Subject: Machine for joining back contact cells into strings

Hello,

We make solar modules from back contact cells. We need a stringer: a machine that solders copper ribbons across the rear of the cells, tests each finished string and sorts good from bad. We would take 20 machines a year.

The cells are 182 x 105 x 0.2 mm. Their pads lie on six lines 30 mm apart, along the string, and neighbouring lines have opposite polarity. A string has 16 cells with 1.5 mm gaps, and 20 mm of ribbon standing out at each end. The ribbon is 0.6 x 0.16 mm, on spools 160 mm across and 60 mm wide, with a 16 mm bore, weighing up to 6 kg. Later we will change to cells 210 mm wide; new tooling is acceptable then, a new machine is not.

We need 900 cells an hour. Ribbons must lie within 0.5 mm of the pads' centre line. Our solder paste wants 200 to 230 °C at the joint, and the cells crack if they are heated or cooled abruptly. Chipped cells must not get into a string. One operator serves several machines and can bring cells every ten minutes, not more often.

Each machine gets a bay 9.5 m long and 1.9 m wide, with 2.7 m of headroom, when nobody is using its controls. The floor takes 4 t. Everything comes in through a gate 2.4 m high, in sections no longer than 4 m.

The bay has a 380 V three-phase supply fused at 32 A, air at 6 bar, and 200 mm round extraction duct to EN 1506 overhead.

Nobody may be able to reach moving machinery from any side while it runs. Please work to ISO 13855 for safety distances.

Regards,
Production engineering

## Design

**What the brief fixes**

900 cells an hour is one cell every 4 s, and a string every 64 s. A string is 15 x 106.5 + 105 + 40 = 1,743 mm long. At 20 machines a year, moulds, dies and castings of our own don't pay. I use sawn, laser-cut, folded and milled pieces, and buy the drives.

**1. Three sections, with the string stations side by side**

- One frame would be 7.9 m long and wouldn't pass the 4 m limit. I bolt together three welded frames, the longest 3,360 mm. Each rolls in on castors; the outlet section, about 0.9 t with its deck, would otherwise need a lift truck or skates.
- Test station, good tray and reject tray in line after the belt would add over 5 m, too much for the bay. They lie beside the exit belt instead. One suction beam crosses between them on a 1,080 mm traverse; with 64 s per string, one beam is enough.
- The frames are steel tube with 3 mm walls, 50 x 50 mm and, for the head rails, the gantry beam and one corner post, 50 x 100 mm. They carry steel decks, 20 mm thick at loading and 15 mm elsewhere, about 1.4 t together. Decks of 25 mm throughout would add nearly 0.8 t and use up the 4 t.

**2. Two cassette lanes**

A cassette holds 90 cells, which last 6 min. One lane would miss the ten-minute interval; two give 180 cells and 12 min. Each lane has its own lift, air knife and swinging picker.

**3. Turn every other cell**

Turning a cell by 180° swaps the polarity of its lines. With every other cell turned, each ribbon runs straight from one cell to the next; otherwise it would have to step 30 mm sideways.

A camera finds each cell and its missing corners. A four-axis arm then lays it on the soldering belt, turned or not, or drops it in a reject box. A gantry would need about 720 mm of travel between the two belts, plus a turning axis. The arm's farthest point is 543 mm from its column, within its 600 mm reach.

**4. Draw three ribbons at a time**

- Each ribbon spans two cells, so neighbouring lines are staggered by one cell. Each step needs three ribbons, and the gripper shifts 30 mm between steps. Each set has its own clamp, so the idle set stays held.
- A 6 kg spool can't follow a fast draw. A dancer 120 mm long, swinging 28° each way, stores 4 x 120 x sin 28° = 225 mm, more than the 201 mm of one draw.
- Cutting one ribbon takes about 0.096 mm² x 200 MPa = 19 N, and three at once 58 N. The 12 mm cylinder gives 68 N, which is too close. I step the anvil's channel floors by 0.3 mm, more than a ribbon's thickness, so the ribbons are cut one after another.
- The channels are 0.9 mm wide and leave a ribbon 0.15 mm to either side. A grooved guide behind the shear does the same for the cut tails.

**5. Hold the ribbons from before the heat until the solder has set**

A fixed press at the hot spot would leave the ribbons loose while the belt steps. Instead, a frame with spring needles rides on each cell, from six steps before the lamps to two steps after them. Eight frames ride on the belt and two on the return.

The frames are stainless 430, which is magnetic, so two electromagnets can carry them. The needle combs are 0.15 mm spring steel, spot welded on.

**6. Warm from below, solder from above**

Five separate aluminium plates, set to 70, 110, 150, 110 and 70 °C, warm and cool the cells over 1,160 mm, about 11 steps or 44 s. Gaps of 2 mm let the plates grow.

Plates alone could reach soldering heat, but each weighs 3 kg and stores about 2.7 kJ per kelvin, so it would overheat a cell whenever the line stopped. Four 1 kW lamps are to give the peak, and can be switched off and raised. Heating a 9 g cell by 70 K takes about 0.44 kJ, and the 43 g of belt under it up to 3 kJ more; the lamps are rated for 16 kJ in one step. How much of that reaches the joints, with the needle frame and the plate drawing heat too, is to be measured.

The belt here is PTFE-coated glass, because polyurethane wouldn't stand 150 °C. The exit belt can be polyurethane.

**7. Test without turning the string over**

The cells travel rear side up, so their sunny side faces down. Three cameras look up from a dark cabinet through a 1,900 x 200 mm window in the deck. Sprung probes touch the lead-out ribbons from below, while acetal pressers on the suction beam back them from above.

**How the pieces are made**

- **Frames:** S235 tube, sawn, drilled in jigs, welded and powder coated.
- **Decks:** steel plate, milled all over on a portal mill, seats masked for painting.
- **Doors, roofs and panels:** 1.5 mm DC01, laser cut; all but the flat roofs are folded. Bare edges within reach are broken by 0.3 mm.
- **Conveyor sides and the stations' stands:** 6061, milled or routed; only the cassette lanes' sides are then anodised. The long conveyors' own stands are bent from steel flat bar and nickel plated. A conveyor side carries the holes for both hands, so one piece turned over serves both sides.
- **Blades, anvils and jaws:** O1 tool steel, milled soft, hardened and ground. Wire erosion makes the narrow channels.
- **Needle frames and combs:** laser cut; the frames are finished on the mill and the combs bent.
- **Cassettes:** acetal, milled.
- **Bought:** robot, slides, cylinders, motors, paste valves, heaters, lamps, cameras, belts, safety devices and control gear.

**Order of assembly**

1. Weld and coat the frames; fit feet, castors and decks.
2. Bolt the sections together; fit door switches and the outlet's stop buttons.
3. Fit lanes, feed belt, pickers and camera.
4. Draw the open belts into the soldering and frame return conveyors, splice them, and set the conveyors on their stands.
5. Add robot, paste heads, ribbon feed, frame handlers, lamps and cutter.
6. Fit exit belt, string pickup, trays and test station.
7. Hang the control plates; wire and pipe.
8. Fit guard, roofs, screen arm and tower light; lay the overhead cables; then fit the doors, wire and pipe what they carry, and fit the rear panels.
9. Test earthing, leaks and interlocks; run trial strings.

**Check against the brief**

| Target | Verdict |
|---|---|
| 16-cell strings, tested and sorted | Met in layout: the window (1,900 mm), beam (2,540 mm) and trays (2,760 mm) take 1,743 mm. Test quality is to be tested. |
| 900 cells/h | To be tested. The ribbon station's moves add up to 1.1 s at full speed, out of 4 s; acceleration, valve delays, frame setting and the pauses for cassettes and finished strings come on top. |
| Ribbon within 0.5 mm | To be tested. Budget: 0.15 mm in the channels + 0.2 mm cell placing = 0.35 mm. The other 0.15 mm must cover the belt's sideways drift after placing and the gripper's sideways error; both are to be measured. |
| 200 to 230 °C, gradual heating | To be tested. The lamps are to raise a cell by 70 K within one 4 s step, so at about 18 K/s or more. The buyer must say what rate the cells stand; a slower rise would need lamps over more than one step. |
| Chipped cells kept out | Camera and reject box provided; detection is to be tested. |
| Cells every 10 min | Met: 12 min, if both cassettes are changed at each visit. |
| Cells 210 mm wide later | Missed at loading. The soldering belt is 240 mm wide and the needle frames bridge 214 mm, but the lane guides are 201 mm apart, so the lanes must be rebuilt wider. Build them so from the start, with 201 + 28 = 229 mm between the guides and today's cassettes 28 mm wider outside, and move lanes and pickers further apart, or the wider lanes would run into the pickers' housings. |
| Spools | Shafts met: 16 mm, with 59 N x 30 mm / 402 mm³ = 4 MPa, and 9 MPa at the 120 N they are designed for. Even tripled by the sharp shoulder, that is far below the 200 MPa or so that plain steel endures in rotation. The gear motors' bearings carry the spool 60 mm out from the flange; their rating is to be confirmed. |
| Bay 9.5 x 1.9 x 2.7 m | Met: about 8.65 x 1.67 x 2.38 m with the screen parked. |
| 4 t | Met by estimate: 3.2 t. To be weighed. |
| Sections to 4 m, gate 2.4 m | Met: 3.36 m long, and 2.12 m high with the arm and tower light off. The cables that cross the joints have no plugs there, so they must be freed at one end and coiled for the move. |
| 32 A supply | Met: at most 23.5 A per phase at nameplate, provided that the supply includes a neutral, which the single-phase loads need. |
| 6 bar air | To be tested: the cylinder forces above assume the full 6 bar at the cylinders, and the service units and hoses take some of it. |
| 200 mm duct | Met: two stubs, 199 mm outside. |
| No reach from any side | **Missed at the outlet's front and at the cassette opening.** To be tested at the outlet's rear and end. |

The front light curtain covers only 300 mm of an opening 885 mm high, and stands about 110 mm from the pickup when that is over the good tray. The machine itself must therefore guard the whole outlet front. The cassette opening at the loading end is 570 mm high and has no guard, though the pickers work about 500 mm behind it; it needs one before the machine runs. The upper doors have safety switches but no locks, so the run-down behind them must be measured too. Doors must close the outlet front and the cassette opening, and these and the upper doors need locks that release only when everything behind them stands still. The whole line then pauses while cassettes are changed or strings taken out, which the trial for 900 cells/h must include. The ribbon clamps stay shut meanwhile: their two valves are fed from ahead of the dump valve, and shut them when the current goes. Vented with the rest, they would let the dancers pull the ribbons out. A hand valve vents them for threading. The outlet's rear and end have full-height curtains, 260 and 249 mm from the pickup. A lift that stops in 0.11 s, the curtain's own 12 ms included, needs 2,000 x 0.11 = 220 mm. That leaves 40 mm at the rear and 29 mm at the end. The traverse has a motor with a brake, for whose length its slide lies 31 mm in front of the frame's middle, and runs at 250 mm/s at most: 1.4 m per string take 5.6 of the 64 s. A brake that holds the motor's rated 1.27 N m gives 2π x 1.27 / 0.025 = 319 N at the screw's lead of 25 mm, and stops about 70 kg, the turning screw's share included, in 0.25 x 70 / 319 = 0.055 s; from 1,000 mm/s it would take 0.22 s. The end's 249 mm allow 0.124 s, so 0.069 s are left for curtain, relay, contactors and brake to act. Both stopping times must be measured before these distances can be accepted; if a stop proves too long for a curtain's distance, a locked door must take that curtain's place.

Other weak spots:

- The clamps must hold each ribbon by friction while it is stretched by 1% to take out its curl. That may take 10 N per ribbon, and the clamp presses each with only 23 N on average. Over both faces that takes a friction coefficient of 10 / (2 x 23) = 0.22, about all that smooth acetal gives. This needs an early trial, and rougher pads or larger clamp cylinders if the ribbons slip.
- The suction cups stand at a fixed 106.5 mm pitch, and the beam has presser holes for 16-cell strings only. The brief doesn't give the length of the 210 mm cells, so the buyer must be asked; another length needs a new beam as part of the tooling, and new places on the deck for the stations that are set out at multiples of the cell pitch. Strings much longer than today's would also outgrow the 1,900 mm test window.

The model that follows has neither the missing doors and locks nor the wider lanes yet. Still to be worked out are how doors hang in the outlet's opening, 2,915 mm wide and without a middle post, and the pickers' reach and the cable ways beside wider lanes. Both changes hold up the release: machines built with the present lanes would have to be rebuilt for the 210 mm cells.

design.py (build123d, millimetres) builds the pieces and their assembly, and ends with product, the parts list, where each made piece names the folder of its shop programs. Its other words: bodies: what moves as one, the first standing still; joins: how the copies of a body hold; joints: a tree, each at 0 in the pose drawn; stops: copies that meet at the end of a range; couples: gears, screws, belts and cables; followers: pushed along until they touch; cables: drawn only; order: each copy with the way it comes from, and how far; show: about six seconds of the product at work; yearly: how many are made in a year; spec: the ratings, loads, sizes and flows of such a product; drives: what moves each axis; tools: tool points with their payload; harnesses: wires and cables with their ends, holds and runs, cut to length. Part 1 of 11:

FILE: design.py
"""Back contact solar cell stringer: loading, process and outlet sections. The work runs along +x; y = 0 is the front face."""
import math
from collections import defaultdict
from contextlib import contextmanager
from dataclasses import dataclass, replace
from functools import cache
from itertools import pairwise

from build123d import *


# ---- Cells and ribbon, as the machine is tooled
CELL_L, CELL_W, CELL_T, CELL_PITCH = 105, 182, 0.2, 106.5
RIBBON_PITCH, RIBBON_D, RIBBON_L, LEAD_OUT, STRING_CELLS = 30, 0.6, 201, 20, 16
STRETCH = 3  # with its clamp shut, the gripper pulls each ribbon 1% longer, which takes out the curl of spool and wheels
PAD_XS = (15.5, 34)  # a ribbon's four pads, either side of a cell's middle; a needle presses on each
RIBBON_YS = [(k - 2.5) * RIBBON_PITCH for k in range(6)]  # two staggered sets of three

# ---- Metric screws: pitch, clearance hole, head, counterbore
THREADS = {3: (0.5, 3.4, 5.5, 6.5), 4: (0.7, 4.5, 7, 8), 5: (0.8, 5.5, 8.5, 10), 6: (1, 6.6, 10, 11), 8: (1.25, 9, 13, 15), 10: (1.5, 11, 16, 18)}
G_EIGHTH = 9.73  # G1/8, ISO 228
SCREW_LENGTHS = (6, 8, 10, 12, 16, 20, 25, 30, 35, 40, 45, 50, 55, 60, 65, 70, 80, 90, 100, 110, 120)

# ---- Frames
WIDTH, TUBE, DEEP_TUBE, TUBE_WALL, TUBE_R = 1590, 50, 100, 3, 5
MID_Y, INSIDE, HALF = WIDTH / 2, WIDTH - 2 * TUBE, TUBE / 2
RAIL_YS = (HALF, WIDTH - HALF)
PROCESS_X, OUTLET_X, LENGTH = 1525, 4885, 7900  # where the sections meet and end
OUTLET_MID = (OUTLET_X + LENGTH) / 2
LOAD_SPAN, PROCESS_SPAN, OUTLET_SPAN = (TUBE, PROCESS_X - TUBE), (PROCESS_X + TUBE, OUTLET_X - TUBE), (OUTLET_X + TUBE, LENGTH - TUBE)
END_SPAN = (DEEP_TUBE, WIDTH - TUBE)  # the loading end, between its posts
END_WIDTH, END_MID = END_SPAN[1] - END_SPAN[0], sum(END_SPAN) / 2
POST_H = 1885
LOAD_BASE, LOAD_WAIST, BASE, WAIST = 120, 850, 130, 705  # undersides of frames and waist rails
LOAD_TOP, TOP = LOAD_BASE + POST_H, BASE + POST_H
MULLION_XS = (2590, 3725)
SILL_Y = TUBE + HALF  # behind the lower doors
SHEET = 1.5
EDGE_BREAK, MILLED_CHAMFER = 0.3, 0.5  # on laser-cut and on milled edges that lie open to the hand
PAD, PAD_T = 40, 10
LOAD_FLOOR_Z, FLOOR_Z = LOAD_BASE + TUBE + SHEET, BASE + TUBE + SHEET
LOAD_DECK_T, DECK_T = 20, 15
LOAD_DECK_Z, DECK_Z = LOAD_WAIST + TUBE + PAD_T + LOAD_DECK_T, WAIST + TUBE
DECK_SCREWS_APART, EYE_BOLT, EYE_BOLTS_APART = 1200, 12, 1320
LOAD_BEARER_XS, PROCESS_BEARER_XS = (330, 1290), (1980, 2750, 3750, 4480)
OUTLET_BEARER_XS = tuple(OUTLET_MID + d for d in (-1180, -260, 260, 1180))  # clear of the cameras' view
FOOT_YS, FOOT_PLATE, FOOT_PLATE_T, FOOT_INSET, CASTOR_OFFSET = (75, WIDTH - 75), (290, 130), 10, 55, 175
FOOT_THREAD, FOOT_WAY = 20, 24  # the stems rise through sills and floors when the sections are let down on their castors
LOAD_FEET = [(65, 1, 0), (1450, -1, 150)]  # x, the way its plate runs, swivel of the castor on that plate
PROCESS_FEET = [(1590, 1, 170), (2725, -1, None), (4790, -1, 165)]
OUTLET_FEET = [(4950, 1, 170), (6325, 1, None), (7800, -1, 165)]
MID_CASTOR_X, MID_CASTOR_SWIVEL = 3530, 170
JOINT_BOLTS_APART, JOINT_OFFSET = 1200, (BASE - LOAD_BASE) / 2
SILL_HOLES_APART, BLOWER_X, BLOWER_FEET = 83, 2200, 205
EL_Y, EL_CAMERA_XS = 960, tuple(OUTLET_MID + d for d in (-620, 0, 620))
CURTAIN_Z, CURTAIN_HOLES = 1230, 366
TALL_CURTAIN_Z, TALL_CURTAIN_FIELD, TALL_CURTAIN_HOLES = 1200, 900, 950  # over the outlet's whole rear and end openings, on the posts' outer faces
GANTRY_X, GANTRY_Y = OUTLET_MID - 120, 764
ROOF_BEARER_XS, ROOF_INSET = (1620, 1820), 10
ROOF_SLOT = (8.5, 5.5)  # under the screws' heads: each screw may lie 1.75 off its place along the rail
STUB_D, STUB_H, STUB_YS, SOLDER_X = 199, 105, (MID_Y - 430, MID_Y + 430), 4015
LOAD_HEADER_Z, OUTLET_HEADER_Z = 1470, 1640
HEADER_BUTTONS = [(y, z) for y in (290, 364, 438) for z in (1773, 1870)]
STOP_Z, REAR_STOP_X, END_STOP_Y = 1690, 5250, 200  # emergency stops in the outlet's rear and end headers
COVER_AT, COVER_SIZE = (347, 1616), (245, 205, 15)

# ---- Doors
DOOR_DEPTH, DOOR_LIP, DOOR_GAP, DOOR_RISE = 20, 15, 2, 1.4  # the gaps at the sides, and above and below
PIVOT_X, PIVOT_Y, PIVOT_D, PIVOT_SHOULDER, PIVOT_COLLAR, THRESHOLD_T = 22, 10, 6, 8, 14, 5
CATCH_Y, CATCH_W = 29, 44
SWITCH_H, TWIN_SWITCH_W, SWITCH_PEG, SWITCH_PEGS_APART = 30, 92, 4, 30
ACTUATOR, ACTUATOR_INSET, ACTUATOR_DROP = (24, 17, 22), 31, 17  # its middle from the doorway's free side and top
HANDLE, HANDLE_BODY, HANDLE_INSET = (58, 112), (36, 96), 62
PULL, PULL_INSET = (28, 96), 52
LOAD_WINDOW, PROCESS_WINDOW, WINDOW_R, PANE_LAP, PANE_T = (198, 722), (236, 912), 35, 15, 3
GRILLE, GRILLE_CUT, GRILLE_SHIFT = 204, 177, 15
LOAD_RECESS, LOAD_RECESS_X = (295, 524, 80), -25  # wide, high, deep; off the door's middle
PROCESS_RECESS = (388, 382, 110)
LOAD_FRL, LOAD_ISOLATOR, PROCESS_FRL, PROCESS_ISOLATOR = (12, -26), (12, 112), (12, -48), (-110, 110)  # from the recess's middle
SIDE_PANEL_W, LOCK_DROP, LIFT_HANDLES_APART, LIFT_HANDLE_DROP = 350, 42, 454, 60
REAR_LAP, REAR_SCREW_X, REAR_SCREW_ZS = 22, 13, (110, 500)  # the rear panels' screws, from a post's middle and foot
ARM_X, TOWER_AT = 1720, (4778, 150)

# ---- Drives, all
FLANGE, FLANGE_T, FLANGE_HOLES, SPIGOT = 60, 6, 49.5, 50  # 60 servo flange: four M5 on a circle of 70
GEAR_SHAFT, GEAR_SHAFT_L, SHAFT_FLAT = 16, 37, 7
COUPLING_D, COUPLING_L = 40, 44
CUP_SQUEEZE = 1.5  # of the bellows on a cell
CUP_H, GALLERY_D, GALLERY_Z, PORT_L = 21, 4, 9, 7  # the drillings that join the cups lie GALLERY_Z above their seats
STAND_T = 30
PRESS_FIT = 0.02  # of bearing rings and axles in aluminium
ROLLER_SEAT, SPINDLE_SEAT, HOUSING_SEAT = 15.01, 25.01, 47 - PRESS_FIT  # m5 for the 6002, k6 and N7 for the 6005
MOTOR_SOCKETS, BRAKE_SOCKET, MOTOR_SOCKET_Y = (47, 27), 67, 39  # power, encoder and brake, from a motor's back end
GEAR_MOTOR_L, SPOOL_MOTOR_L, LIFT_MOTOR_L = 178, 116, 136  # from the flange

# ---- Conveyors
ROLLER_D, BELT_T, AXLE_D, JOURNAL = 60, 1, 12, 15
CENTRE_D, CENTRE_DEPTH = 5, 4.33  # 60 degree centres
BELT_RISE = ROLLER_D / 2 + BELT_T  # from the rollers' axes to the belt's face
RIM_D, BELT_EDGE = 61.8, 5  # the rollers' rims keep the belt this far from the side plates
SIDE_T, SIDE_NOSE, BED_T, MOUNT_L = 12, 35, 12, 64
NARROW, WIDE = 190, 250  # between the side plates
SHORT_RUN, RETURN_RUN, LONG_RUN = 560, 1350, 2750  # between the rollers
LONG_BED_HOLE = 5.8  # M5, ISO 273 coarse, where a bed's screws lie far apart
LINE_Y, LINE_Z = 620, 1080  # the middle of the soldering and exit belts' face
LEG_W, LEG_T, LEG_TOP, BRACE_Z = 80, 6, 14, -75

# ---- Loading: lanes, lifts, pickers, feed belt and camera
LANE_X, LANE_OFFSET, LANE_Z = 125, 235, 1060
LANE_BELT_W = 30
LANE_BELT_Y = (NARROW - LANE_BELT_W) / 2 - BELT_EDGE
LANE_GUARD_L, LANE_GUARD_DROP = 135, 42
FEED_X, FEED_Z, FEED_POCKET, FEED_THROTTLE = 870, 1095, (12, 0.4), 1
POST_XS, POST_D, POST_BAR_T = (0, SHORT_RUN - 60), 16, 10
CASSETTE, CASSETTE_FLOOR, STACK_PLATE_T, STACK_H, LIFT_HOLE = (124, 200, 40), 6, 4, 18, 80
CORNER_RELIEF, KNIFE_W, KNIFE_SLIT, KNIFE_SAW = 10, 20, 0.6, 80
GUIDE_SPAN, GUIDE_H, GUIDE_PLAY, GUIDE_LEAD = (20, 480), 8, 1, 4
PICK_X = LANE_X + POST_XS[1] - KNIFE_W / 2 - CASSETTE[0] / 2  # the cassette stands against the air knife
FEED_STEP, DROP_X = 213, 953
CAMERA_X, HANDOVER_X = DROP_X + FEED_STEP, DROP_X + 2 * FEED_STEP
LIFT_STROKE, LIFT_ROD_TOP, PAD_TOP = 50, 1020, FEED_Z - STACK_H - STACK_PLATE_T
PICKER_X, PICKER_R = (PICK_X + DROP_X) / 2, round(math.hypot(DROP_X - PICK_X, LANE_OFFSET) / 2)
PICKER_HOUSING_H, PICKER_ARM_T, CUP_PLATE_T, CUP_CIRCLE = 200, 16, 15, 60
CAMERA_Z, LIGHT_Z, CAMERA_STAND_T = 1560, 1300, 20
LIGHT_WINDOW = (110, 130)  # the camera sees the corners of the largest cell, 166 x 210, through it

# ---- Soldering line, all
LINE_X = 1930  # the soldering belt's tail roller
PLACE_X, FRAME_ON_X, FRAME_OFF_X = (SOLDER_X + k * CELL_PITCH for k in (-18, -6, 2))
CELLS_IN_WORK = 12
PASTE_XS = [SOLDER_X + k * CELL_PITCH for k in (-15, -11)]
LINE_STAND_XS, RETURN_STAND_XS = (250, 1250, 2430), (240, 1040)  # from the tail rollers
HOT_PLATE, HOT_PLATE_T, HOT_PLATES, INSULATION_T, SUCTION_BOX_H = 232, 20, 5, 8, 26
SUCTION_ROWS, HEATER, HEATER_BUSH, HEATERS_APART = 120, (10, 230), (12, 10), HOT_PLATE / 2
RETURN_X, RETURN_Y, FRAME_STOP_T, FRAME_STOP_Z, FRAME_STOP_LIP = 4640, 290, 3, 60, 20
FRAME_STOP_Y, FRAME_SENSOR_Y = 119, -95
NEEDLE_FRAME, FRAME_BAR, FRAME_BRIDGE = (70, 240, 15), (7, 176), (214, 4)
NEEDLE_T, NEEDLE_W, NEEDLE_NECK, NEEDLE_FORK = 0.15, 4, 1, (6, 11)  # the tip's width; the inner leaf's; inside and outside of the outer leaf
NEEDLE_ROOT, NEEDLE_SLOPE, NEEDLE_FREE = 4, 10, 6  # the leaves slope down from their roots, and are bent NEEDLE_FREE degrees further than they sit
PILOT_D, PILOT_PLAY, PILOT_Y = 6, 0.1, 95
LAMP_XS, LAMP_L, LAMP_Z, HOOD, HOOD_T, HOOD_RAISED = (-54, -18, 18, 54), 355, 18, (180, 360, 96), 1, 70
LAMP_LEAD_Y, LAMP_SEAT, LAMP_WAY, REFLECTOR_Z, REFLECTOR_GROOVE, CUTTER_X = 160, (15.4, 9.4), (13.5, 12), 27, (3, 5), 4736

# ---- Robot and reject box, all
ROBOT_XY, ROBOT_Z, ROBOT_ARMS = (1780, 1060), 1030, (325, 275)
ROBOT_SWINGS, QUILL_STROKE, QUILL_Z, QUILL_TOP, QUILL_D = (132, 150), 200, 200, 593, 20
PEDESTAL_PLATE, PEDESTAL_T = 240, 15
REJECT_XY, REJECT_BOX, REJECT_Z = (1700, 600), (200, 240, 40), 1030

# ---- Paste heads, ribbon feed and frame handlers, all
SLIDER_Y, SLIDE_Z, PASTE_WEB_X = 290, 120, 71  # from the belt's middle and face, and from the nozzle
SLIDE_STAND_W, CHAIN_BED_Z = 220, 180
CUT_X = FRAME_ON_X - (CELL_PITCH + RIBBON_L) / 2  # the shear cuts where the ribbon's tail is to lie
SHEAR_WALL_T, BLADE_T, BITE = 8, 4, 10  # the ribbon's end lies BITE behind the gripper's finger tips
SHEAR_X, RIBBON_Z, ENTRY_X, ENTRY_D = CUT_X + BLADE_T + SHEAR_WALL_T, 23, -153, 24
DRAW_X, LAY_X = 3415, CUT_X + RIBBON_L - BITE  # the middle of the draw slide, whose buffer stops the gripper 4 short of the drawn-back shear; the finger tips when the ribbon is drawn
HANDLER_Y, HANDLER_Z, HANDLER_FACE, MAGNET_Y = 455, 150, 55, 110
SPOOL_YS, SPOOL_ZS, SPOOL_STEP, SPOOL, SPOOL_WOUND = (1280, 970), (1390, 1430), 230, (160, 60), 100  # two columns of three
SPOOL_WALL_T, WHEEL_D, WHEEL_OUT = 20, 40, 34
DANCER_PIVOT, DANCER_L, DANCER_T, DANCER_SWING = (142, 40), 120, 8, 28  # the pivot from its spool; the loop round the wheel holds 225, more than one draw
WEIGHT_L, WEIGHT_W = 75, 60
SPOOL_WALL_X = SHEAR_X + ENTRY_X - ENTRY_D / 2 + WHEEL_OUT

# ---- Outlet: exit belt, trays, EL station and string pickup
EXIT_X, EXIT_STAND_XS = 4810, (760, 1810, 2645)  # the tail roller; the stands from it
TRAY_SPAN, TRAY_W, TRAY_T, TRAY_SKIRT, TRAY_SKIRT_END = (5020, 7780), 250, 3, 30, 7620
GOOD_TRAY_Y, GOOD_TRAY_Z, TRAY_POST_XS, TRAY_POSTS_APART = 262, 1082, (5742, 6708, 7674), 145
REJECT_TRAY_Y, SHORT_POST_TOP = 1300, 912
TRAY_POST, TRAY_FOOT, TRAY_FOOT_T = 40, 80, 8
EL_WINDOW, EL_Z, PROBE_X, PROBE_RAIL, PROBE_RAILS_APART, PROBE_POST_X = (1900, 200), 1045, 865, (2000, 30, 40), 290, 940
EL_CAMERA_Z = 250
PICKUP_Y, PICKUP_CUP_Z, PICKUP_LIFT = 1304, 1085, (-170, 50)
PICKUP_CUPS_APART, SPRUNG_CUP_H = 2 * RIBBON_PITCH, 45  # a pair of cups on each cell, between its ribbons: fixed at the tooled pitch
SUCTION_BEAM, CARRIER_BEAM, BEAM_WALL, BEAM_R = (2540, 80, 50), (1930, 40, 60), 4, 2
BEAM_GROOVE, BEAM_GROOVE_ZS, CARRIER_HOLES, CARRIER_HOLE_PITCH = (6, 1), (11, 39), 14, 142
PLUG_GAP = 0.3  # round the beam ends' plugs: takes up the extrusion's tolerance, and is filled with epoxy
COLUMN_D, COLUMN_X, YOKE_T = 35, 240, 22
CARRIAGE_Z, CARRIAGE_T = 1760, 20

# ---- Control gear, all
BACK_PLATE_Y, BACK_PLATE_H, BACK_PLATE_T = 330, 520, 2.5
LOAD_PLATE, DRIVE_PLATE, CONTROL_PLATE = (900, 680), (3240, 880), (4115, 680)  # the middle's x, and the width
RAIL_L, SHORT_RAIL_L, RAIL_H, RAIL_W = 660, 290, 7.5, 35  # top-hat rail, EN 60715
PLATE_WINDOW, UPPER_ROW, UPPER_DUCT, LOWER_ROW, LOWER_DUCT = (-56, -20), -160, -285, -395, -495  # from a plate's top edge
DUCT, DUCT_WALL, DUCT_SLOT, TERMINAL_PITCH, TERMINAL_Y = (80, 40), 2, 12, 20, -25

# ---- Cable ways, all
CABLE_TRAY_YS, NARROW_TRAY_YS, CABLE_TRAY_DROP, CABLE_TRAY_WALL, CABLE_TRAY_LIP = (400, 1150), (400, 550), 110, 40, 15
TIE_HOLE, TIE_HOLES_APART, TIE_GROOVE, TIE_PITCH, CABLE_HOLE = 6.6, 16, (10, 4), 500, 60
LANE_HOLES, PICKER_HOLE, FEED_HOLE, CAMERA_HOLE = [(770, MID_Y - 275), (770, MID_Y + 275)], (620, MID_Y), (1430, 480), (1135, 975)
ROBOT_HOLE, PASTE_HOLES, SUCTION_HOLE = (ROBOT_XY[0], 1330), [(x + PASTE_WEB_X - 80, 1020) for x in PASTE_XS], (2340, 950)
RIBBON_HOLE, SPOOL_HOLE, DRAW_HOLE, LAMP_HOLE = (3160, 805), (3165, 1115), (DRAW_X - 80, 1020), (SOLDER_X, 930)
HANDLER_HOLES, RETURN_HOLE = [(x + 100, HANDLER_Y) for x in (FRAME_ON_X, FRAME_OFF_X)], (RETURN_X - RETURN_RUN, HANDLER_Y)
HEATER_HOLES, BELT_HOLE, CUTTER_HOLE = [(SOLDER_X + d, 800) for d in (-390, 0, 390)], (LINE_X + LONG_RUN, 935), (4710, 750)
EXIT_HOLE, PROBE_HOLES = (7510, 935), [(OUTLET_MID - PROBE_X, 765), (OUTLET_MID + PROBE_X, 765)]
MAST_XY, MAST = (680, MID_Y), (30, 20, 340)
INLET_XY, EARTH_STUD_XS, EARTH_STUD_Y, DOOR_STUD = (4520, 420), (1350, 3700, 5000), 400, (-45, -85)  # the last from an isolator
CHAIN_TRAY_X, CHAIN_TRAY_Z, CHAIN_TRAY_W, CHAIN_TRAY_T, CHAIN_BRACKET_T = OUTLET_MID - 335, 1790, 50, 2, 3

# ---- Screen and its arm
ARM_REACH, ARM_Z, ARM_TUBE, ARM_WALL, ARM_CHAMFER = 2070, 2153, 80, 6, 10
ELBOW, ELBOW_LEG, SWIVEL_D = 96, 95, 125
SOCKET, BEAM_SOCKET = 45, 65  # how deep the drop tube and the beam sit in their elbows
SOCKET_PLAY, SOCKET_CHAMFER = 0.8, 9  # room for the extrusion's tolerance and its powder coat; the corners stay clear
ARM_SWING, SCREEN_SWING = (0, 145), (-150, 90)
SCREEN_Z, BEZEL, BEZEL_T, BEZEL_OPENING, BEZEL_SPIGOT = 1489, (538, 444), 20, (440, 350), 25
CASE, CASE_T, CASE_AXIS = (522, 428, 125), 2, 70  # the swivel's axis lies CASE_AXIS behind the bezel's face
FASCIA, FASCIA_Y, FASCIA_T = (474, 384), 10, 3
DISPLAY, DISPLAY_Z, DISPLAY_BODY = (376, 243), 30, (360, 227)
SCREEN_BUTTONS = [(k * 84, -141) for k in range(-2, 3)]
GRIP_OUT, GRIP_H, GRIP_Y = 56, 300, 33
COUPLING_H, COLLAR_H = 32, 37
TOWER_D, TOWER_STEM, TOWER_BASE, TOWER_LENS = 62, 92, 69, 62.5


# ======================================================================== Features
ADD, CUT = Mode.ADD, Mode.SUBTRACT
UP, DOWN = (Align.CENTER, Align.CENTER, Align.MIN), (Align.CENTER, Align.CENTER, Align.MAX)
WAYS = {"+x": (1, 0, 0), "-x": (-1, 0, 0), "+y": (0, 1, 0), "-y": (0, -1, 0), "+z": (0, 0, 1), "-z": (0, 0, -1)}
HERE, MIDDLE, SIDES = Location(), [(0, 0)], (-1, 1)
OVER, END_FOR_END, ABOUT = Rot(180, 0, 0), Rot(0, 180, 0), Rot(0, 0, 180)


def ends(span):
    """A span is (from, to), or a length that is centred on the origin."""
    return tuple(sorted(span)) if isinstance(span, tuple) else (-span / 2, span / 2)


def around(middle, length):
    return (middle - length / 2, middle + length / 2)


def grid(du, dv, u=0, v=0):
    """The corners of a rectangle round (u, v); two points if one side is 0."""
    return sorted({(u + i * du / 2, v + j * dv / 2) for i in SIDES for j in SIDES})


def cross(du, dv):
    """The four ends of a cross about the origin."""
    return grid(du, 0) + grid(0, dv)


def facing(origin, z, x):
    """The place at origin whose own z and x point the ways named."""
    return Location(Plane(origin, x_dir=WAYS[x], z_dir=WAYS[z]))


def across(axis, span):
    """The sketch plane where a span starts. Its coordinates are the two other axes, in the order x, y, z."""
    start = ends(span)[0]
    return {"x": Plane.YZ.offset(start), "y": Plane.XZ.offset(-start), "z": Plane.XY.offset(start)}[axis]


def pull(sketch, axis, span, mode=ADD):
    start, end = ends(span)
    extrude(sketch.sketch, amount=end - start, dir=WAYS["+" + axis], mode=mode)


def block(x, y, z, mode=ADD, r=0, axis="z"):
    """A box over three spans; r rounds the edges that run along the axis."""
    spans = {"x": ends(x), "y": ends(y), "z": ends(z)}
    along = spans.pop(axis)
    (u0, u1), (v0, v1) = spans.values()
    with BuildSketch(across(axis, along)) as sketch:
        with Locations(((u0 + u1) / 2, (v0 + v1) / 2)):
            RectangleRounded(u1 - u0, v1 - v0, r) if r else Rectangle(u1 - u0, v1 - v0)
    pull(sketch, axis, along, mode)


def rod(d, axis, span, points=MIDDLE, mode=ADD):
    with BuildSketch(across(axis, span)) as sketch:
        with Locations(*points):
            Circle(d / 2)
    pull(sketch, axis, span, mode)


def bore(d, axis, span, points=MIDDLE):
    rod(d, axis, span, points, CUT)


def hexagon(flats, axis, span, mode=ADD):
    with BuildSketch(across(axis, span)) as sketch:
        RegularPolygon(flats / 2, 6, major_radius=False)
    pull(sketch, axis, span, mode)


def slot(length, width, axis, span, points=MIDDLE, angle=0, mode=CUT):
    with BuildSketch(across(axis, span)) as sketch:
        with Locations(*points):
            SlotOverall(length, width, rotation=angle)
    pull(sketch, axis, span, mode)


def prism(corners, axis, span, mode=ADD, points=MIDDLE):
    """An outline of corners (u, v) or (u, v, radius), extruded over a span at each of the points."""
    flat = [c[:2] for c in corners]
    clockwise = sum(a[0] * b[1] - a[1] * b[0] for a, b in zip(flat, flat[1:] + flat[:1])) < 0
    with BuildSketch() as outline:
        Polygon(*(flat[::-1] if clockwise else flat), align=None)
        for u, v, r in (c for c in corners if len(c) == 3):
            fillet(outline.vertices().sort_by_distance((u, v, 0))[0], r)
    with BuildSketch(across(axis, span)) as sketch:
        with Locations(*points):
            add(outline.sketch)
    pull(sketch, axis, span, mode)


def turned(profile, axis="z"):
    """A profile of (diameter, place along the axis), revolved."""
    with BuildSketch(Plane.XZ if axis == "z" else Plane.XY) as sketch:
        Polygon(*[(at, d / 2) if axis == "x" else (d / 2, at) for d, at in profile], align=None)
    revolve(sketch.sketch, Axis((0, 0, 0), WAYS["+" + axis]))


def stud(d, shoulder, tip):
    """The profile of a threaded end from its shoulder to the axis, with a relief and a chamfer."""
    pitch = math.copysign(THREADS[d][0], tip - shoulder)
    root = d - 1.5 * abs(pitch)
    return [(root, shoulder), (root, shoulder + 2 * pitch), (d, shoulder + 2 * pitch), (d, tip - 0.75 * pitch), (root, tip), (0, tip)]


def folded(path, t, axis, span, r=None):
    """Sheet of thickness t with bends of inside radius r, or else t. The path runs along one face; the metal lies on its left."""
    points, r = [Vector(*p) for p in path], r or t
    runs = [(b - a).normalized() for a, b in zip(points, points[1:])]
    lefts = [Vector(-run.Y, run.X) * t for run in runs]
    near, far = [path[0]], [tuple(points[0] + lefts[0])[:2]]
    for k in range(1, len(path) - 1):
        outside = runs[k - 1].cross(runs[k]).Z > 0
        near.append((*path[k], r + t if outside else r))
        far.append((*tuple(points[k] + (lefts[k - 1] + lefts[k]) / (1 + runs[k - 1].dot(runs[k])))[:2], r if outside else r + t))
    prism([*near, path[-1], tuple(points[-1] + lefts[-1])[:2], *far[::-1]], axis, span)


def pan(width, height, depth, t, lip=0):
    """A face at y = 0 with four flanges toward +y and relieved corners; lip returns the flange at +x."""
    x, z, relief = width / 2, height / 2, 4 * t + 1
    folded([(-x, depth), (-x, 0), (x, 0), (x, depth), *[(x - lip, depth)] * bool(lip)], t, "z", height - relief)
    folded([(depth, z), (0, z), (0, -z), (depth, -z)], t, "x", width - relief)


def cut_edges(t):
    """Of sheet of thickness t: the edges in which its cut faces meet its two skins."""
    def is_cut(face):
        return any(abs(edge.length - t) < 0.001 for edge in face.edges())

    skin = {edge for face in faces() if not is_cut(face) for edge in face.edges()}
    return [edge for face in faces() if is_cut(face) for edge in face.edges() if edge in skin]


def break_edges(open_edges, size):
    """Size 0 leaves the sheet as it comes from laser and brake."""
    if size:
        chamfer(open_edges, size)


def barbs(width, span, sheet):
    """The snap catches on the two x sides of a body that goes along +y through a sheet."""
    for s in SIDES:
        prism([(s * width / 2, sheet), (s * (width / 2 + 0.7), sheet), (s * width / 2, sheet + 4)], "z", span)


def stop_track(radius, swing, span, pin=8, axis="z", points=MIDDLE):
    """The arc in which a stop pin runs."""
    with BuildSketch(across(axis, span)) as track:
        with Locations(*points):
            SlotArc(Edge.make_circle(radius, start_angle=swing[0], end_angle=swing[1]), pin + 0.1)
    pull(track, axis, span, CUT)


@dataclass(frozen=True)
class Screws:
    """A set of like screws. Each seat lies in the joint's face, with its z toward the head."""
    d: int
    length: float
    grip: float
    sunk: float
    head: str
    seats: tuple

    @property
    def depth(self):
        """Of the tapped hole: two pitches more than the screw reaches."""
        return math.ceil(self.length - self.grip + 2 * THREADS[self.d][0])

    def at(self, *places):
        return replace(self, seats=tuple(place * seat for place in places for seat in self.seats))

    def seen_from(self, place):
        return self.at(place.inverse())


def screws(d, way, level, points, grip, sunk=0, head="Cap", bite=None):
    """Screws whose heads lie toward way. They pass grip of material, and enter their threads at level."""
    k = "xyz".index(way[1])
    length = next(n for n in SCREW_LENGTHS if n >= grip + (bite or 1.5 * d))
    return Screws(d, length, grip, sunk, head, tuple(Location(Plane((*p[:k], level, *p[k:]), z_dir=WAYS[way])) for p in points))


def clear(*sets, opened=None):
    """Clearance holes, ISO 273 medium unless opened to a size, with their counterbores or countersinks."""
    for s in sets:
        _, hole, _, counterbore = THREADS[s.d]
        with Locations(*s.seats):
            Cylinder((opened or hole) / 2, s.grip, align=UP, mode=CUT)
        with Locations(*[seat * Pos(0, 0, s.grip) for seat in s.seats]):
            if s.sunk:
                Cylinder(counterbore / 2, s.sunk, align=UP, mode=CUT)
            if s.head == "Countersunk":
                Cone(s.d / 2, 1.12 * s.d, 0.62 * s.d, align=DOWN, mode=CUT)


def tap(*sets, depth=None):
    """Tapped holes, as deep as the screws need unless a depth is given."""
    for s in sets:
        with Locations(*s.seats):
            Cylinder(s.d / 2, depth or s.depth, align=DOWN, mode=CUT)


TIE_SEATS = defaultdict(list)  # by piece: the places of the wiring's ties, with z out of the face and x along the bundle


def tie_holes(make, wall, covered=False):
    """A pair of holes through the wall for each cable tie on this piece. Where a slide covers the far face, the tie lies in a groove."""
    with Locations(*TIE_SEATS[make.piece]):
        with Locations(*grid(0, TIE_HOLES_APART)):
            Cylinder(TIE_HOLE / 2, wall, align=DOWN, mode=CUT)
    for seat in TIE_SEATS[make.piece] * covered:
        with BuildSketch(Plane(seat).offset(-wall)) as groove:
            SlotCenterToCenter(TIE_HOLES_APART, TIE_GROOVE[0], rotation=90)
        extrude(groove.sketch, amount=TIE_GROOVE[1], mode=CUT)


def thread(d, start, end, male=False, pitch=None):
    return {"male": male, "d": d, "pitch": pitch or THREADS[d][0], "from": list(start), "to": list(end)}


def threads_for(s, depth):
    """The tapped holes that a bought unit has for a set of screws."""
    return [thread(s.d, seat.position, (seat * Pos(0, 0, -depth)).position) for seat in s.seats]


# ======================================================================== Parts list
PIECES = {}
TUBE_STEEL, SHEET_STEEL = ("mild steel S235", "white paint"), ("steel DC01", "white paint")
PLATED_STEEL, STAINLESS = ("mild steel S235", "nickel"), ("stainless steel 304", "stainless steel")
ALUMINIUM, EXTRUSION, ALUMINIUM_SHEET = ("aluminium 6061-T6", "aluminium"), ("aluminium 6063-T6", "aluminium"), ("aluminium 5052-H32", "aluminium")
DECK_STEEL = ("mild steel S235", "#cfcfcf paint")
TOOL_STEEL, ACETAL = ("tool steel O1", "blackened steel"), ("acetal (POM)", "black plastic")


def listed(entry):
    """Puts a make_ function on the parts list, under the name that it spells."""
    def enter(make):
        make = cache(make)
        folder = make.__name__.removeprefix("make_")
        make.piece = folder.replace("_", " ").capitalize()
        PIECES[make.piece] = entry if "bought" in entry else {"folder": folder, **entry}
        return make
    return enter


def made(material, finish, **more):
    return listed({"material": material, "finish": finish, **more})


def bought(sold_as, material, finish, grams, **more):
    return listed({"bought": sold_as, "material": material, "finish": finish, "grams": grams, **more})


def standard(sold_as):
    return listed({"bought": sold_as})


# ======================================================================== Screws
SCREW_STANDARDS = {"Cap": "ISO4762", "Button": "ISO7380", "Countersunk": "ISO10642", "Hexagon": "ISO4017"}


@cache
def make_screw(head, d, length):
    with BuildPart() as screw:
        shank = [(0, -length), (d - 1, -length), (d, 0.5 - length)]
        if head == "Cap":
            top, wide = d, THREADS[d][2]
            turned([*shank, (d, 0), (wide, 0), (wide, 0.9 * d), (0.9 * wide, top), (0, top)])
        elif head == "Button":
            top, wide = 0.55 * d, 1.9 * d if d < 6 else 1.75 * d
            turned([*shank, (d, 0), (wide, 0), (wide, 0.08 * d), (0.8 * wide, 0.35 * d), (0.45 * wide, top), (0, top)])
        elif head == "Countersunk":
            top = 0
            turned([*shank, (d, -0.62 * d), (2.24 * d, top), (0, top)])
        if head == "Hexagon":
            turned([*shank, (d, 0), (0, 0)])
            hexagon(1.6 * d, "z", (0, 0.7 * d))
        else:
            hexagon(0.8 * d if head == "Cap" else 0.6 * d, "z", (top - 0.4 * d, top), CUT)
    return screw.part


# ======================================================================== Frames
def bay(start, end, hinges):
    """Doors of one width between two posts: (middle, width, hinge side, whether its catch is shared) for each letter L or R."""
    width = (end - start) / len(hinges)
    return [(start + (k + 0.5) * width, width, -1 if h == "L" else 1, "LR" in (hinges[k:k + 2], hinges[max(k - 1, 0):k + 1])) for k, h in enumerate(hinges)]


def pivot_x(door):
    middle, width, side, _ = door
    return middle + side * (width / 2 - PIVOT_X)


def catch_x(door):
    middle, width, side, shared = door
    return middle - side * (width / 2 - (0 if shared else CATCH_W / 2 + DOOR_GAP))


def roof_screws(span, count, top):
    xs = [span[0] + 100 + k * (span[1] - span[0] - 200) / (count - 1) for k in range(count)]
    return screws(5, "+z", top, [(x, y) for x in xs for y in RAIL_YS], SHEET, head="Button")


def deck_screws(xs, top, t):
    return screws(8, "+z", top - t, [(x, y) for x in xs for y in around(MID_Y, DECK_SCREWS_APART)], t - 8.5, sunk=8.5, bite=8)


LOAD_DOORS, LOAD_LOWER_DOORS = bay(*LOAD_SPAN, "LRR"), bay(*LOAD_SPAN, "LLR")
PROCESS_DOORS = [*bay(PROCESS_SPAN[0], MULLION_XS[0] - HALF, "LR"), *bay(MULLION_XS[0] + HALF, MULLION_XS[1] - HALF, "LR"), *bay(MULLION_XS[1] + HALF, PROCESS_SPAN[1], "LR")]
OUTLET_DOORS = [*bay(OUTLET_SPAN[0], OUTLET_MID - HALF, "LLR"), *bay(OUTLET_MID + HALF, OUTLET_SPAN[1], "LRR")]
LOAD_ROOF_SCREWS, PROCESS_ROOF_SCREWS, OUTLET_ROOF_SCREWS = roof_screws(LOAD_SPAN, 2, LOAD_TOP), roof_screws(PROCESS_SPAN, 3, TOP), roof_screws(OUTLET_SPAN, 3, TOP)
LOAD_DECK_SCREWS = deck_screws(LOAD_BEARER_XS, LOAD_DECK_Z, LOAD_DECK_T)
PROCESS_DECK_SCREWS, OUTLET_DECK_SCREWS = deck_screws(PROCESS_BEARER_XS, DECK_Z, DECK_T), deck_screws(OUTLET_BEARER_XS, DECK_Z, DECK_T)
ARM_SCREWS = screws(8, "-z", SHEET, grid(64, 64), PAD_T + SHEET)
TOWER_SCREWS = screws(4, "-z", SHEET, grid(54, 0), SHEET, bite=4)


def tube(axis, length, a=TUBE, b=TUBE):
    """Box tube from 0 to its length, a by b across."""
    with BuildSketch(across(axis, (0, length))) as section:
        RectangleRounded(a, b, TUBE_R)
        RectangleRounded(a - 2 * TUBE_WALL, b - 2 * TUBE_WALL, TUBE_R - TUBE_WALL, mode=CUT)
    pull(section, axis, (0, length))


def door_rail(span, doors, height=TUBE):
    """A long rail, tapped in both walls for pivots and catches, so that it serves the rear when turned over."""
    tube("x", span[1] - span[0], TUBE, height)
    bore(5, "z", height, [(pivot_x(door) - span[0], PIVOT_Y - HALF) for door in doors])
    bore(6, "z", height, sorted({(catch_x(door) - span[0], CATCH_Y - HALF) for door in doors}))


def switch_peg_holes(span, doors):
    bore(SWITCH_PEG + 0.2, "z", DEEP_TUBE, sorted({p for door in doors for p in grid(SWITCH_PEGS_APART, 0, catch_x(door) - span[0], CATCH_Y - HALF)}))


def roof_holes(s, span, y=0):
    bore(s.d, "z", DEEP_TUBE, [(seat.position.X - span[0], y) for seat in s.seats[::2]])


def sill(span, feet):
    tube("x", span[1] - span[0])
    bore(FOOT_WAY, "z", TUBE, [(x - span[0], 0) for x, _, _ in feet])


@made(*TUBE_STEEL)
def make_post():
    with BuildPart() as post:
        tube("z", POST_H)
    return post.part


@made(*TUBE_STEEL)
def make_rear_post():
    """Tapped in both walls for a rear panel, so that it serves either end when turned about."""
    with BuildPart() as post:
        tube("z", POST_H)
        bore(5, "y", TUBE, [(REAR_SCREW_X, z) for z in REAR_SCREW_ZS])
    return post.part


@made(*TUBE_STEEL)
def make_curtain_post():
    with BuildPart() as post:
        tube("z", POST_H)
        bore(6, "y", (0, HALF), grid(0, CURTAIN_HOLES, 0, CURTAIN_Z - BASE))
        bore(6, "x", (0, HALF), grid(0, TALL_CURTAIN_HOLES, 0, TALL_CURTAIN_Z - BASE))
        tie_holes(make_curtain_post, TUBE_WALL)
    return post.part


@made(*TUBE_STEEL)
def make_rear_curtain_post():
    with BuildPart() as post:
        tube("z", POST_H)
        for axis in "xy":
            bore(6, axis, (0, HALF), grid(0, TALL_CURTAIN_HOLES, 0, TALL_CURTAIN_Z - BASE))
    return post.part


@made(*TUBE_STEEL)
def make_corner_post():
    with BuildPart() as post:
        tube("z", POST_H, TUBE, DEEP_TUBE)
        tie_holes(make_corner_post, TUBE_WALL)
    return post.part


@made(*TUBE_STEEL)
def make_lower_mullion():
    with BuildPart() as mullion:
        tube("z", WAIST - BASE)
    return mullion.part


@made(*TUBE_STEEL)
def make_rear_mullion():
    with BuildPart() as mullion:
        tube("z", WAIST - BASE)
        bore(5, "y", (0, HALF), [(s * REAR_SCREW_X, z) for s in SIDES for z in REAR_SCREW_ZS])
    return mullion.part


@made(*TUBE_STEEL)
def make_upper_mullion():
    with BuildPart() as mullion:
        tube("z", TOP - DEEP_TUBE - DECK_Z)
    return mullion.part


@made(*TUBE_STEEL)
def make_loading_rail():
    with BuildPart() as rail:
        door_rail(LOAD_SPAN, LOAD_DOORS + LOAD_LOWER_DOORS)
    return rail.part


@made(*TUBE_STEEL)
def make_loading_head_rail():
    with BuildPart() as rail:
        door_rail(LOAD_SPAN, LOAD_DOORS, DEEP_TUBE)
        switch_peg_holes(LOAD_SPAN, LOAD_DOORS)
        roof_holes(LOAD_ROOF_SCREWS, LOAD_SPAN)
        tie_holes(make_loading_head_rail, TUBE_WALL)
    return rail.part


END_PANEL_YS = (END_SPAN[0] + SIDE_PANEL_W / 2, END_MID, END_SPAN[1] - SIDE_PANEL_W / 2)


@made(*TUBE_STEEL)
def make_end_rail():
    with BuildPart() as rail:
        tube("y", END_WIDTH)
        bore(5, "z", (0, HALF), [(PIVOT_Y - HALF, y - END_SPAN[0]) for y in END_PANEL_YS])
    return rail.part


@made(*TUBE_STEEL)
def make_cross_rail():
    with BuildPart() as rail:
        tube("y", INSIDE)
    return rail.part


@made(*TUBE_STEEL)
def make_joint_rail():
    with BuildPart() as rail:
        tube("y", INSIDE)
        bore(11, "x", TUBE, grid(JOINT_BOLTS_APART, 0, INSIDE / 2, -JOINT_OFFSET))
    return rail.part


@made(*TUBE_STEEL)
def make_cross_sill():
    with BuildPart() as rail:
        tube("y", INSIDE - 2 * TUBE)
        bore(6, "z", (0, HALF), grid(0, SILL_HOLES_APART, 0, EL_Y - 2 * TUBE))  # for the blower or a camera
    return rail.part


@made(*TUBE_STEEL)
def make_process_sill():
    with BuildPart() as rail:
        sill(PROCESS_SPAN, PROCESS_FEET)
    return rail.part


@made(*TUBE_STEEL)
def make_process_rail():
    with BuildPart() as rail:
        door_rail(PROCESS_SPAN, PROCESS_DOORS)
    return rail.part


@made(*TUBE_STEEL)
def make_process_head_rail():
    with BuildPart() as rail:
        door_rail(PROCESS_SPAN, PROCESS_DOORS, DEEP_TUBE)
        switch_peg_holes(PROCESS_SPAN, PROCESS_DOORS)
        roof_holes(PROCESS_ROOF_SCREWS, PROCESS_SPAN)
        tie_holes(make_process_head_rail, TUBE_WALL)
    return rail.part


@made(*TUBE_STEEL)
def make_outlet_sill():
    with BuildPart() as rail:
        sill(OUTLET_SPAN, OUTLET_FEET)
    return rail.part


@made("mild steel S235", "#a9a9a9 paint")
def make_outlet_rail():
    with BuildPart() as rail:
        door_rail(OUTLET_SPAN, OUTLET_DOORS)
    return rail.part


@made(*TUBE_STEEL)
def make_outlet_head_rail():
    with BuildPart() as rail:
        tube("x", OUTLET_SPAN[1] - OUTLET_SPAN[0], TUBE, DEEP_TUBE)
        roof_holes(OUTLET_ROOF_SCREWS, OUTLET_SPAN, -SHEET)
        tie_holes(make_outlet_head_rail, TUBE_WALL)
    return rail.part


@made(*TUBE_STEEL)
def make_deck_pad():
    with BuildPart() as pad:
        block(PAD, DECK_SCREWS_APART + 2 * PAD, (0, PAD_T), r=3)
        bore(8, "z", (0, PAD_T), grid(0, DECK_SCREWS_APART))
    return pad.part


@made(*TUBE_STEEL)
def make_foot_plate():
    with BuildPart() as plate:
        block((-FOOT_INSET, FOOT_PLATE[0] - FOOT_INSET), FOOT_PLATE[1], (-FOOT_PLATE_T, 0), r=5)
        bore(FOOT_THREAD, "z", (-FOOT_PLATE_T, 0))
        bore(12, "z", (-FOOT_PLATE_T, 0), [(CASTOR_OFFSET, 0)])
    return plate.part


def threshold(doors, edge):
    """The flat bar under one bay of doors, tapped for their pivots. It is turned over where the bay is of the other hand."""
    middle = (doors[0][0] + doors[-1][0]) / 2
    block(len(doors) * doors[0][1] - 2, (2, SILL_Y - HALF), THRESHOLD_T)
    break_edges(edges().filter_by(Axis.X).group_by(Axis.Y)[0], edge)
    bore(5, "z", THRESHOLD_T, [(pivot_x(door) - middle, PIVOT_Y) for door in doors])


@made(*TUBE_STEEL)
def make_narrow_threshold(edge=EDGE_BREAK):
    with BuildPart() as bar:
        threshold(PROCESS_DOORS[:2], edge)
    return bar.part


@made(*TUBE_STEEL)
def make_wide_threshold(edge=EDGE_BREAK):
    with BuildPart() as bar:
        threshold(PROCESS_DOORS[2:4], edge)
    return bar.part


@made(*TUBE_STEEL)
def make_outlet_threshold(edge=EDGE_BREAK):
    with BuildPart() as bar:
        threshold(OUTLET_DOORS[:3], edge)
    return bar.part


@made(*TUBE_STEEL)
def make_arm_plate():
    with BuildPart() as plate:
        block(ROOF_BEARER_XS[1] - ROOF_BEARER_XS[0] - TUBE, 300, (-PAD_T, 0))
        bore(50, "z", (-PAD_T, 0))
        clear(ARM_SCREWS)
    return plate.part


@made(*TUBE_STEEL)
def make_arm_bearer():
    with BuildPart() as bearer:
        tube("y", INSIDE)
        tie_holes(make_arm_bearer, TUBE_WALL)
    return bearer.part


@bought("levelling foot M20 x 140, steel base 120, 1500 kg", "steel", "black paint", 850, threads=[thread(FOOT_THREAD, (0, 0, 42), (0, 0, 165), True, 2.5)])
def make_levelling_foot():
    with BuildPart() as foot:
        turned([(0, 0), (116, 0), (120, 3), (120, 10), (104, 15), (44, 19), (28, 30), (FOOT_THREAD, 30), (FOOT_THREAD, 164), (FOOT_THREAD - 2, 165), (0, 165)])
        for s in SIDES:
            block((s * 8.5, s * FOOT_THREAD), FOOT_THREAD, (30, 42), CUT)  # spanner flats
    return foot.part


CASTOR = "low machine castor, wheel 75 x 36 nylon, stem M12, 500 kg"
CASTOR_TRAIL, CASTOR_AXLE = 48, -68

@bought(CASTOR, "aluminium", "#c9c9b0 paint", 900, threads=[thread(12, (0, 0, 0), (0, 0, 10), True, 1.75)])
def make_castor_fork():
    with BuildPart() as fork:
        turned([(0, 10), (12, 10), (12, 0), (76, 0), (76, -7), (60, -9), (60, -14), (74, -16), (76, -50), (92, -54), (92, -86), (0, -86)])
        prism([(0, -16), (-40, -16, 10), (-70, -66, 14), (-58, -86, 8), (0, -86)], "y", 56)
        bore(80, "y", 38, [(-CASTOR_TRAIL, CASTOR_AXLE)])
        rod(14, "y", 62, [(-CASTOR_TRAIL, CASTOR_AXLE)])
    return fork.part


@bought(CASTOR, "PA6", "black plastic", 180)
def make_castor_wheel():
    with BuildPart() as wheel:
        turned([(14.1, -18), (67, -18), (75, -14), (75, 14), (67, 18), (14.1, 18)], "y")
    return wheel.part


@standard("ISO4032 M10")
def make_joint_nut():
    with BuildPart() as nut:
        hexagon(16, "z", (0, 8.4))
        bore(10, "z", (0, 8.4))
    return nut.part


# ======================================================================== Floors, headers, roofs
def cabinet_floor(span, inset, feet, edge, sill_xs=()):
    """It is notched from its long edges over the feet's stems; near an end the notch takes the corner"""
    length = span[1] - span[0]
    block((2, length - 2), (inset, WIDTH - inset), (0, SHEET), r=5)
    for x, _, _ in feet:
        for y, side in zip(FOOT_YS, (0, WIDTH)):
            block(around(x - span[0], 2 * FOOT_WAY + 10), (side, y + math.copysign(FOOT_WAY / 2 + 1, y - side)), (0, SHEET), CUT, 5)
    break_edges(edges().filter_by(Plane.XY), edge)
    for x in sill_xs:
        bore(9, "z", (0, SHEET), grid(0, SILL_HOLES_APART, x - span[0], EL_Y))


def header(length, height, edge):
    """A face in the plane y = 0, with a stiffening flange along its lower edge."""
    folded([(0, height), (0, 0), (TUBE - TUBE_R, 0)], SHEET, "x", length)
    break_edges(cut_edges(SHEET), edge)


def roof(span, fixing, edge):
    block((-TUBE + 2, span[1] - span[0] + TUBE - 2), (ROOF_INSET, WIDTH - ROOF_INSET), (0, SHEET), r=5)
    break_edges(edges().group_by(Axis.Z)[-1], edge)
    slot(*ROOF_SLOT, "z", (0, SHEET), [(seat.position.X - span[0], seat.position.Y) for seat in fixing.seats])


@made(*SHEET_STEEL)
def make_loading_floor(edge=EDGE_BREAK):
    with BuildPart() as floor:
        cabinet_floor(LOAD_SPAN, 35, LOAD_FEET, edge)
        tie_holes(make_loading_floor, SHEET)
    return floor.part


@made(*SHEET_STEEL)
def make_process_floor(edge=EDGE_BREAK):
    with BuildPart() as floor:
        cabinet_floor(PROCESS_SPAN, 60, PROCESS_FEET, edge, around(BLOWER_X, BLOWER_FEET))
        tie_holes(make_process_floor, SHEET)
        bore(25.2, "z", (0, SHEET), [(INLET_XY[0] - PROCESS_SPAN[0], INLET_XY[1])])
    return floor.part


@made(*SHEET_STEEL)
def make_outlet_floor(edge=EDGE_BREAK):
    with BuildPart() as floor:
        cabinet_floor(OUTLET_SPAN, 60, OUTLET_FEET, edge, EL_CAMERA_XS)
        tie_holes(make_outlet_floor, SHEET)
    return floor.part


@made(*SHEET_STEEL)
def make_loading_header(edge=EDGE_BREAK):
    with BuildPart() as panel:
        header(END_WIDTH, LOAD_TOP - LOAD_HEADER_Z, edge)
        bore(22.3, "y", (0, SHEET), [(END_MID - y, z - LOAD_HEADER_Z) for y, z in HEADER_BUTTONS])
    return panel.part


@made(*SHEET_STEEL)
def make_header_cover():
    with BuildPart() as cover:
        pan(*COVER_SIZE, SHEET)
    return cover.part


@made(*SHEET_STEEL)
def make_outlet_header(edge=EDGE_BREAK):
    with BuildPart() as panel:
        header(OUTLET_SPAN[1] - OUTLET_SPAN[0], TOP - OUTLET_HEADER_Z, edge)
    return panel.part


@made(*SHEET_STEEL)
def make_outlet_rear_header(edge=EDGE_BREAK):
    with BuildPart() as panel:
        header(OUTLET_SPAN[1] - OUTLET_SPAN[0], TOP - OUTLET_HEADER_Z, edge)
        bore(22.3, "y", (0, SHEET), [(OUTLET_MID - REAR_STOP_X, STOP_Z - OUTLET_HEADER_Z)])
    return panel.part


@made(*SHEET_STEEL)
def make_outlet_end_header():
    with BuildPart() as panel:
        pan(INSIDE, TOP - TUBE - OUTLET_HEADER_Z, TUBE - TUBE_R, SHEET)
        bore(22.3, "y", (0, SHEET), [(END_STOP_Y - MID_Y, STOP_Z - (TOP - TUBE + OUTLET_HEADER_Z) / 2)])
    return panel.part


@made(*SHEET_STEEL)
def make_outlet_end_panel():
    with BuildPart() as panel:
        pan(INSIDE, WAIST - BASE - TUBE, DOOR_DEPTH, SHEET)
    return panel.part


@made(*SHEET_STEEL)
def make_outlet_rear_panel():
    with BuildPart() as panel:
        pan(OUTLET_MID - HALF - OUTLET_SPAN[0], WAIST - BASE - TUBE_R, TUBE, SHEET)  # keeps the cameras' cabinet dark
    return panel.part


@made(*SHEET_STEEL)
def make_loading_roof(edge=EDGE_BREAK):
    with BuildPart() as sheet:
        roof(LOAD_SPAN, LOAD_ROOF_SCREWS, edge)
    return sheet.part


@made(*SHEET_STEEL)
def make_process_roof(edge=EDGE_BREAK):
    start = PROCESS_SPAN[0]
    with BuildPart() as sheet:
        roof(PROCESS_SPAN, PROCESS_ROOF_SCREWS, edge)
        bore(STUB_D - 10, "z", (0, SHEET), [(SOLDER_X - start, y) for y in STUB_YS])
        bore(50, "z", (0, SHEET), [(ARM_X - start, MID_Y)])
        bore(20, "z", (0, SHEET), [(TOWER_AT[0] - start, TOWER_AT[1])])
        clear(ARM_SCREWS.at(Pos(ARM_X - start, MID_Y)), TOWER_SCREWS.at(Pos(TOWER_AT[0] - start, TOWER_AT[1])))
    return sheet.part


@made(*SHEET_STEEL)
def make_outlet_roof(edge=EDGE_BREAK):
    with BuildPart() as sheet:
        roof(OUTLET_SPAN, OUTLET_ROOF_SCREWS, edge)
    return sheet.part


@made(*SHEET_STEEL)
def make_exhaust_stub():
    with BuildPart() as stub:
        rod(STUB_D, "z", (0, STUB_H))  # the spigot for a 200 duct, EN 1506
        bore(STUB_D - 2 * SHEET, "z", (0, STUB_H))
    return stub.part


# ======================================================================== Bought drives
@dataclass(frozen=True)
class SlideSize:
    """A ball screw slide with its servo motor. x runs from mid-stroke toward the motor; the base's underside is z = 0."""
    width: float
    height: float
    stroke: float
    lead: int
    watts: int
    slider: float
    slider_holes: float
    thread: int
    base_holes: tuple
    brake: bool = False
    base_thread: int = 5
    base_depth: int = 10
    screw: int = 10
    bearing: tuple = ()  # bore, outside and width of the sealed angular contact bearings that carry a long screw at both ends
    top_speed: int = 1000

    @property
    def sold_as(self):
        return f"ball screw slide {self.width}, stroke {self.stroke}, lead {self.lead}, with AC servo motor {self.watts} W" + ", brake" * self.brake

    def base_screws(self, grip):
        return screws(self.base_thread, "-z", 0, self.base_holes, grip, bite=self.base_depth - 6)

    def slider_screws(self, grip):
        return screws(self.thread, "+z", self.height, grid(self.slider_holes, self.slider_holes), grip)


@dataclass(frozen=True)
class CylinderSize:
    """A guided air cylinder. It lies on x = 0, its front is z = 0, and its plate goes out toward -z."""
    bore: int
    stroke: int
    thick: float = 26
    wide: float = 58
    holes: float = 30
    thread: int = 4
    plate = 10  # from the front to the plate's face, drawn in
    seat = 20  # from the front to the fixing holes
    pistons = 1

    @property
    def sold_as(self):
        return f"guided air cylinder {self.bore} x {self.stroke}, with push-in ports 4 and two reed switches"

    @property
    def body_screws(self):
        return screws(self.thread, "+x", 0, grid(self.holes, 0, 0, self.seat), self.thick - 7, sunk=7)

    @property
    def length(self):
        return self.stroke + self.bore + 17

    @property
    def ports(self):
        """x and z on either side: the two air ports, and between them the reed switches' lead."""
        return [(self.thick / 2, z) for z in (self.length - 8, 8, self.length / 2)]

    @property
    def end_screws(self):
        return screws(self.thread, "+z", self.length, grid(0, self.holes, self.thick / 2), CHAIN_BRACKET_T, bite=5)

    def plate_screws(self, grip, sunk=0, out=0):
        return screws(self.thread, "-z", -self.plate - out, grid(0, self.holes, self.thick / 2), grip, sunk, bite=5)
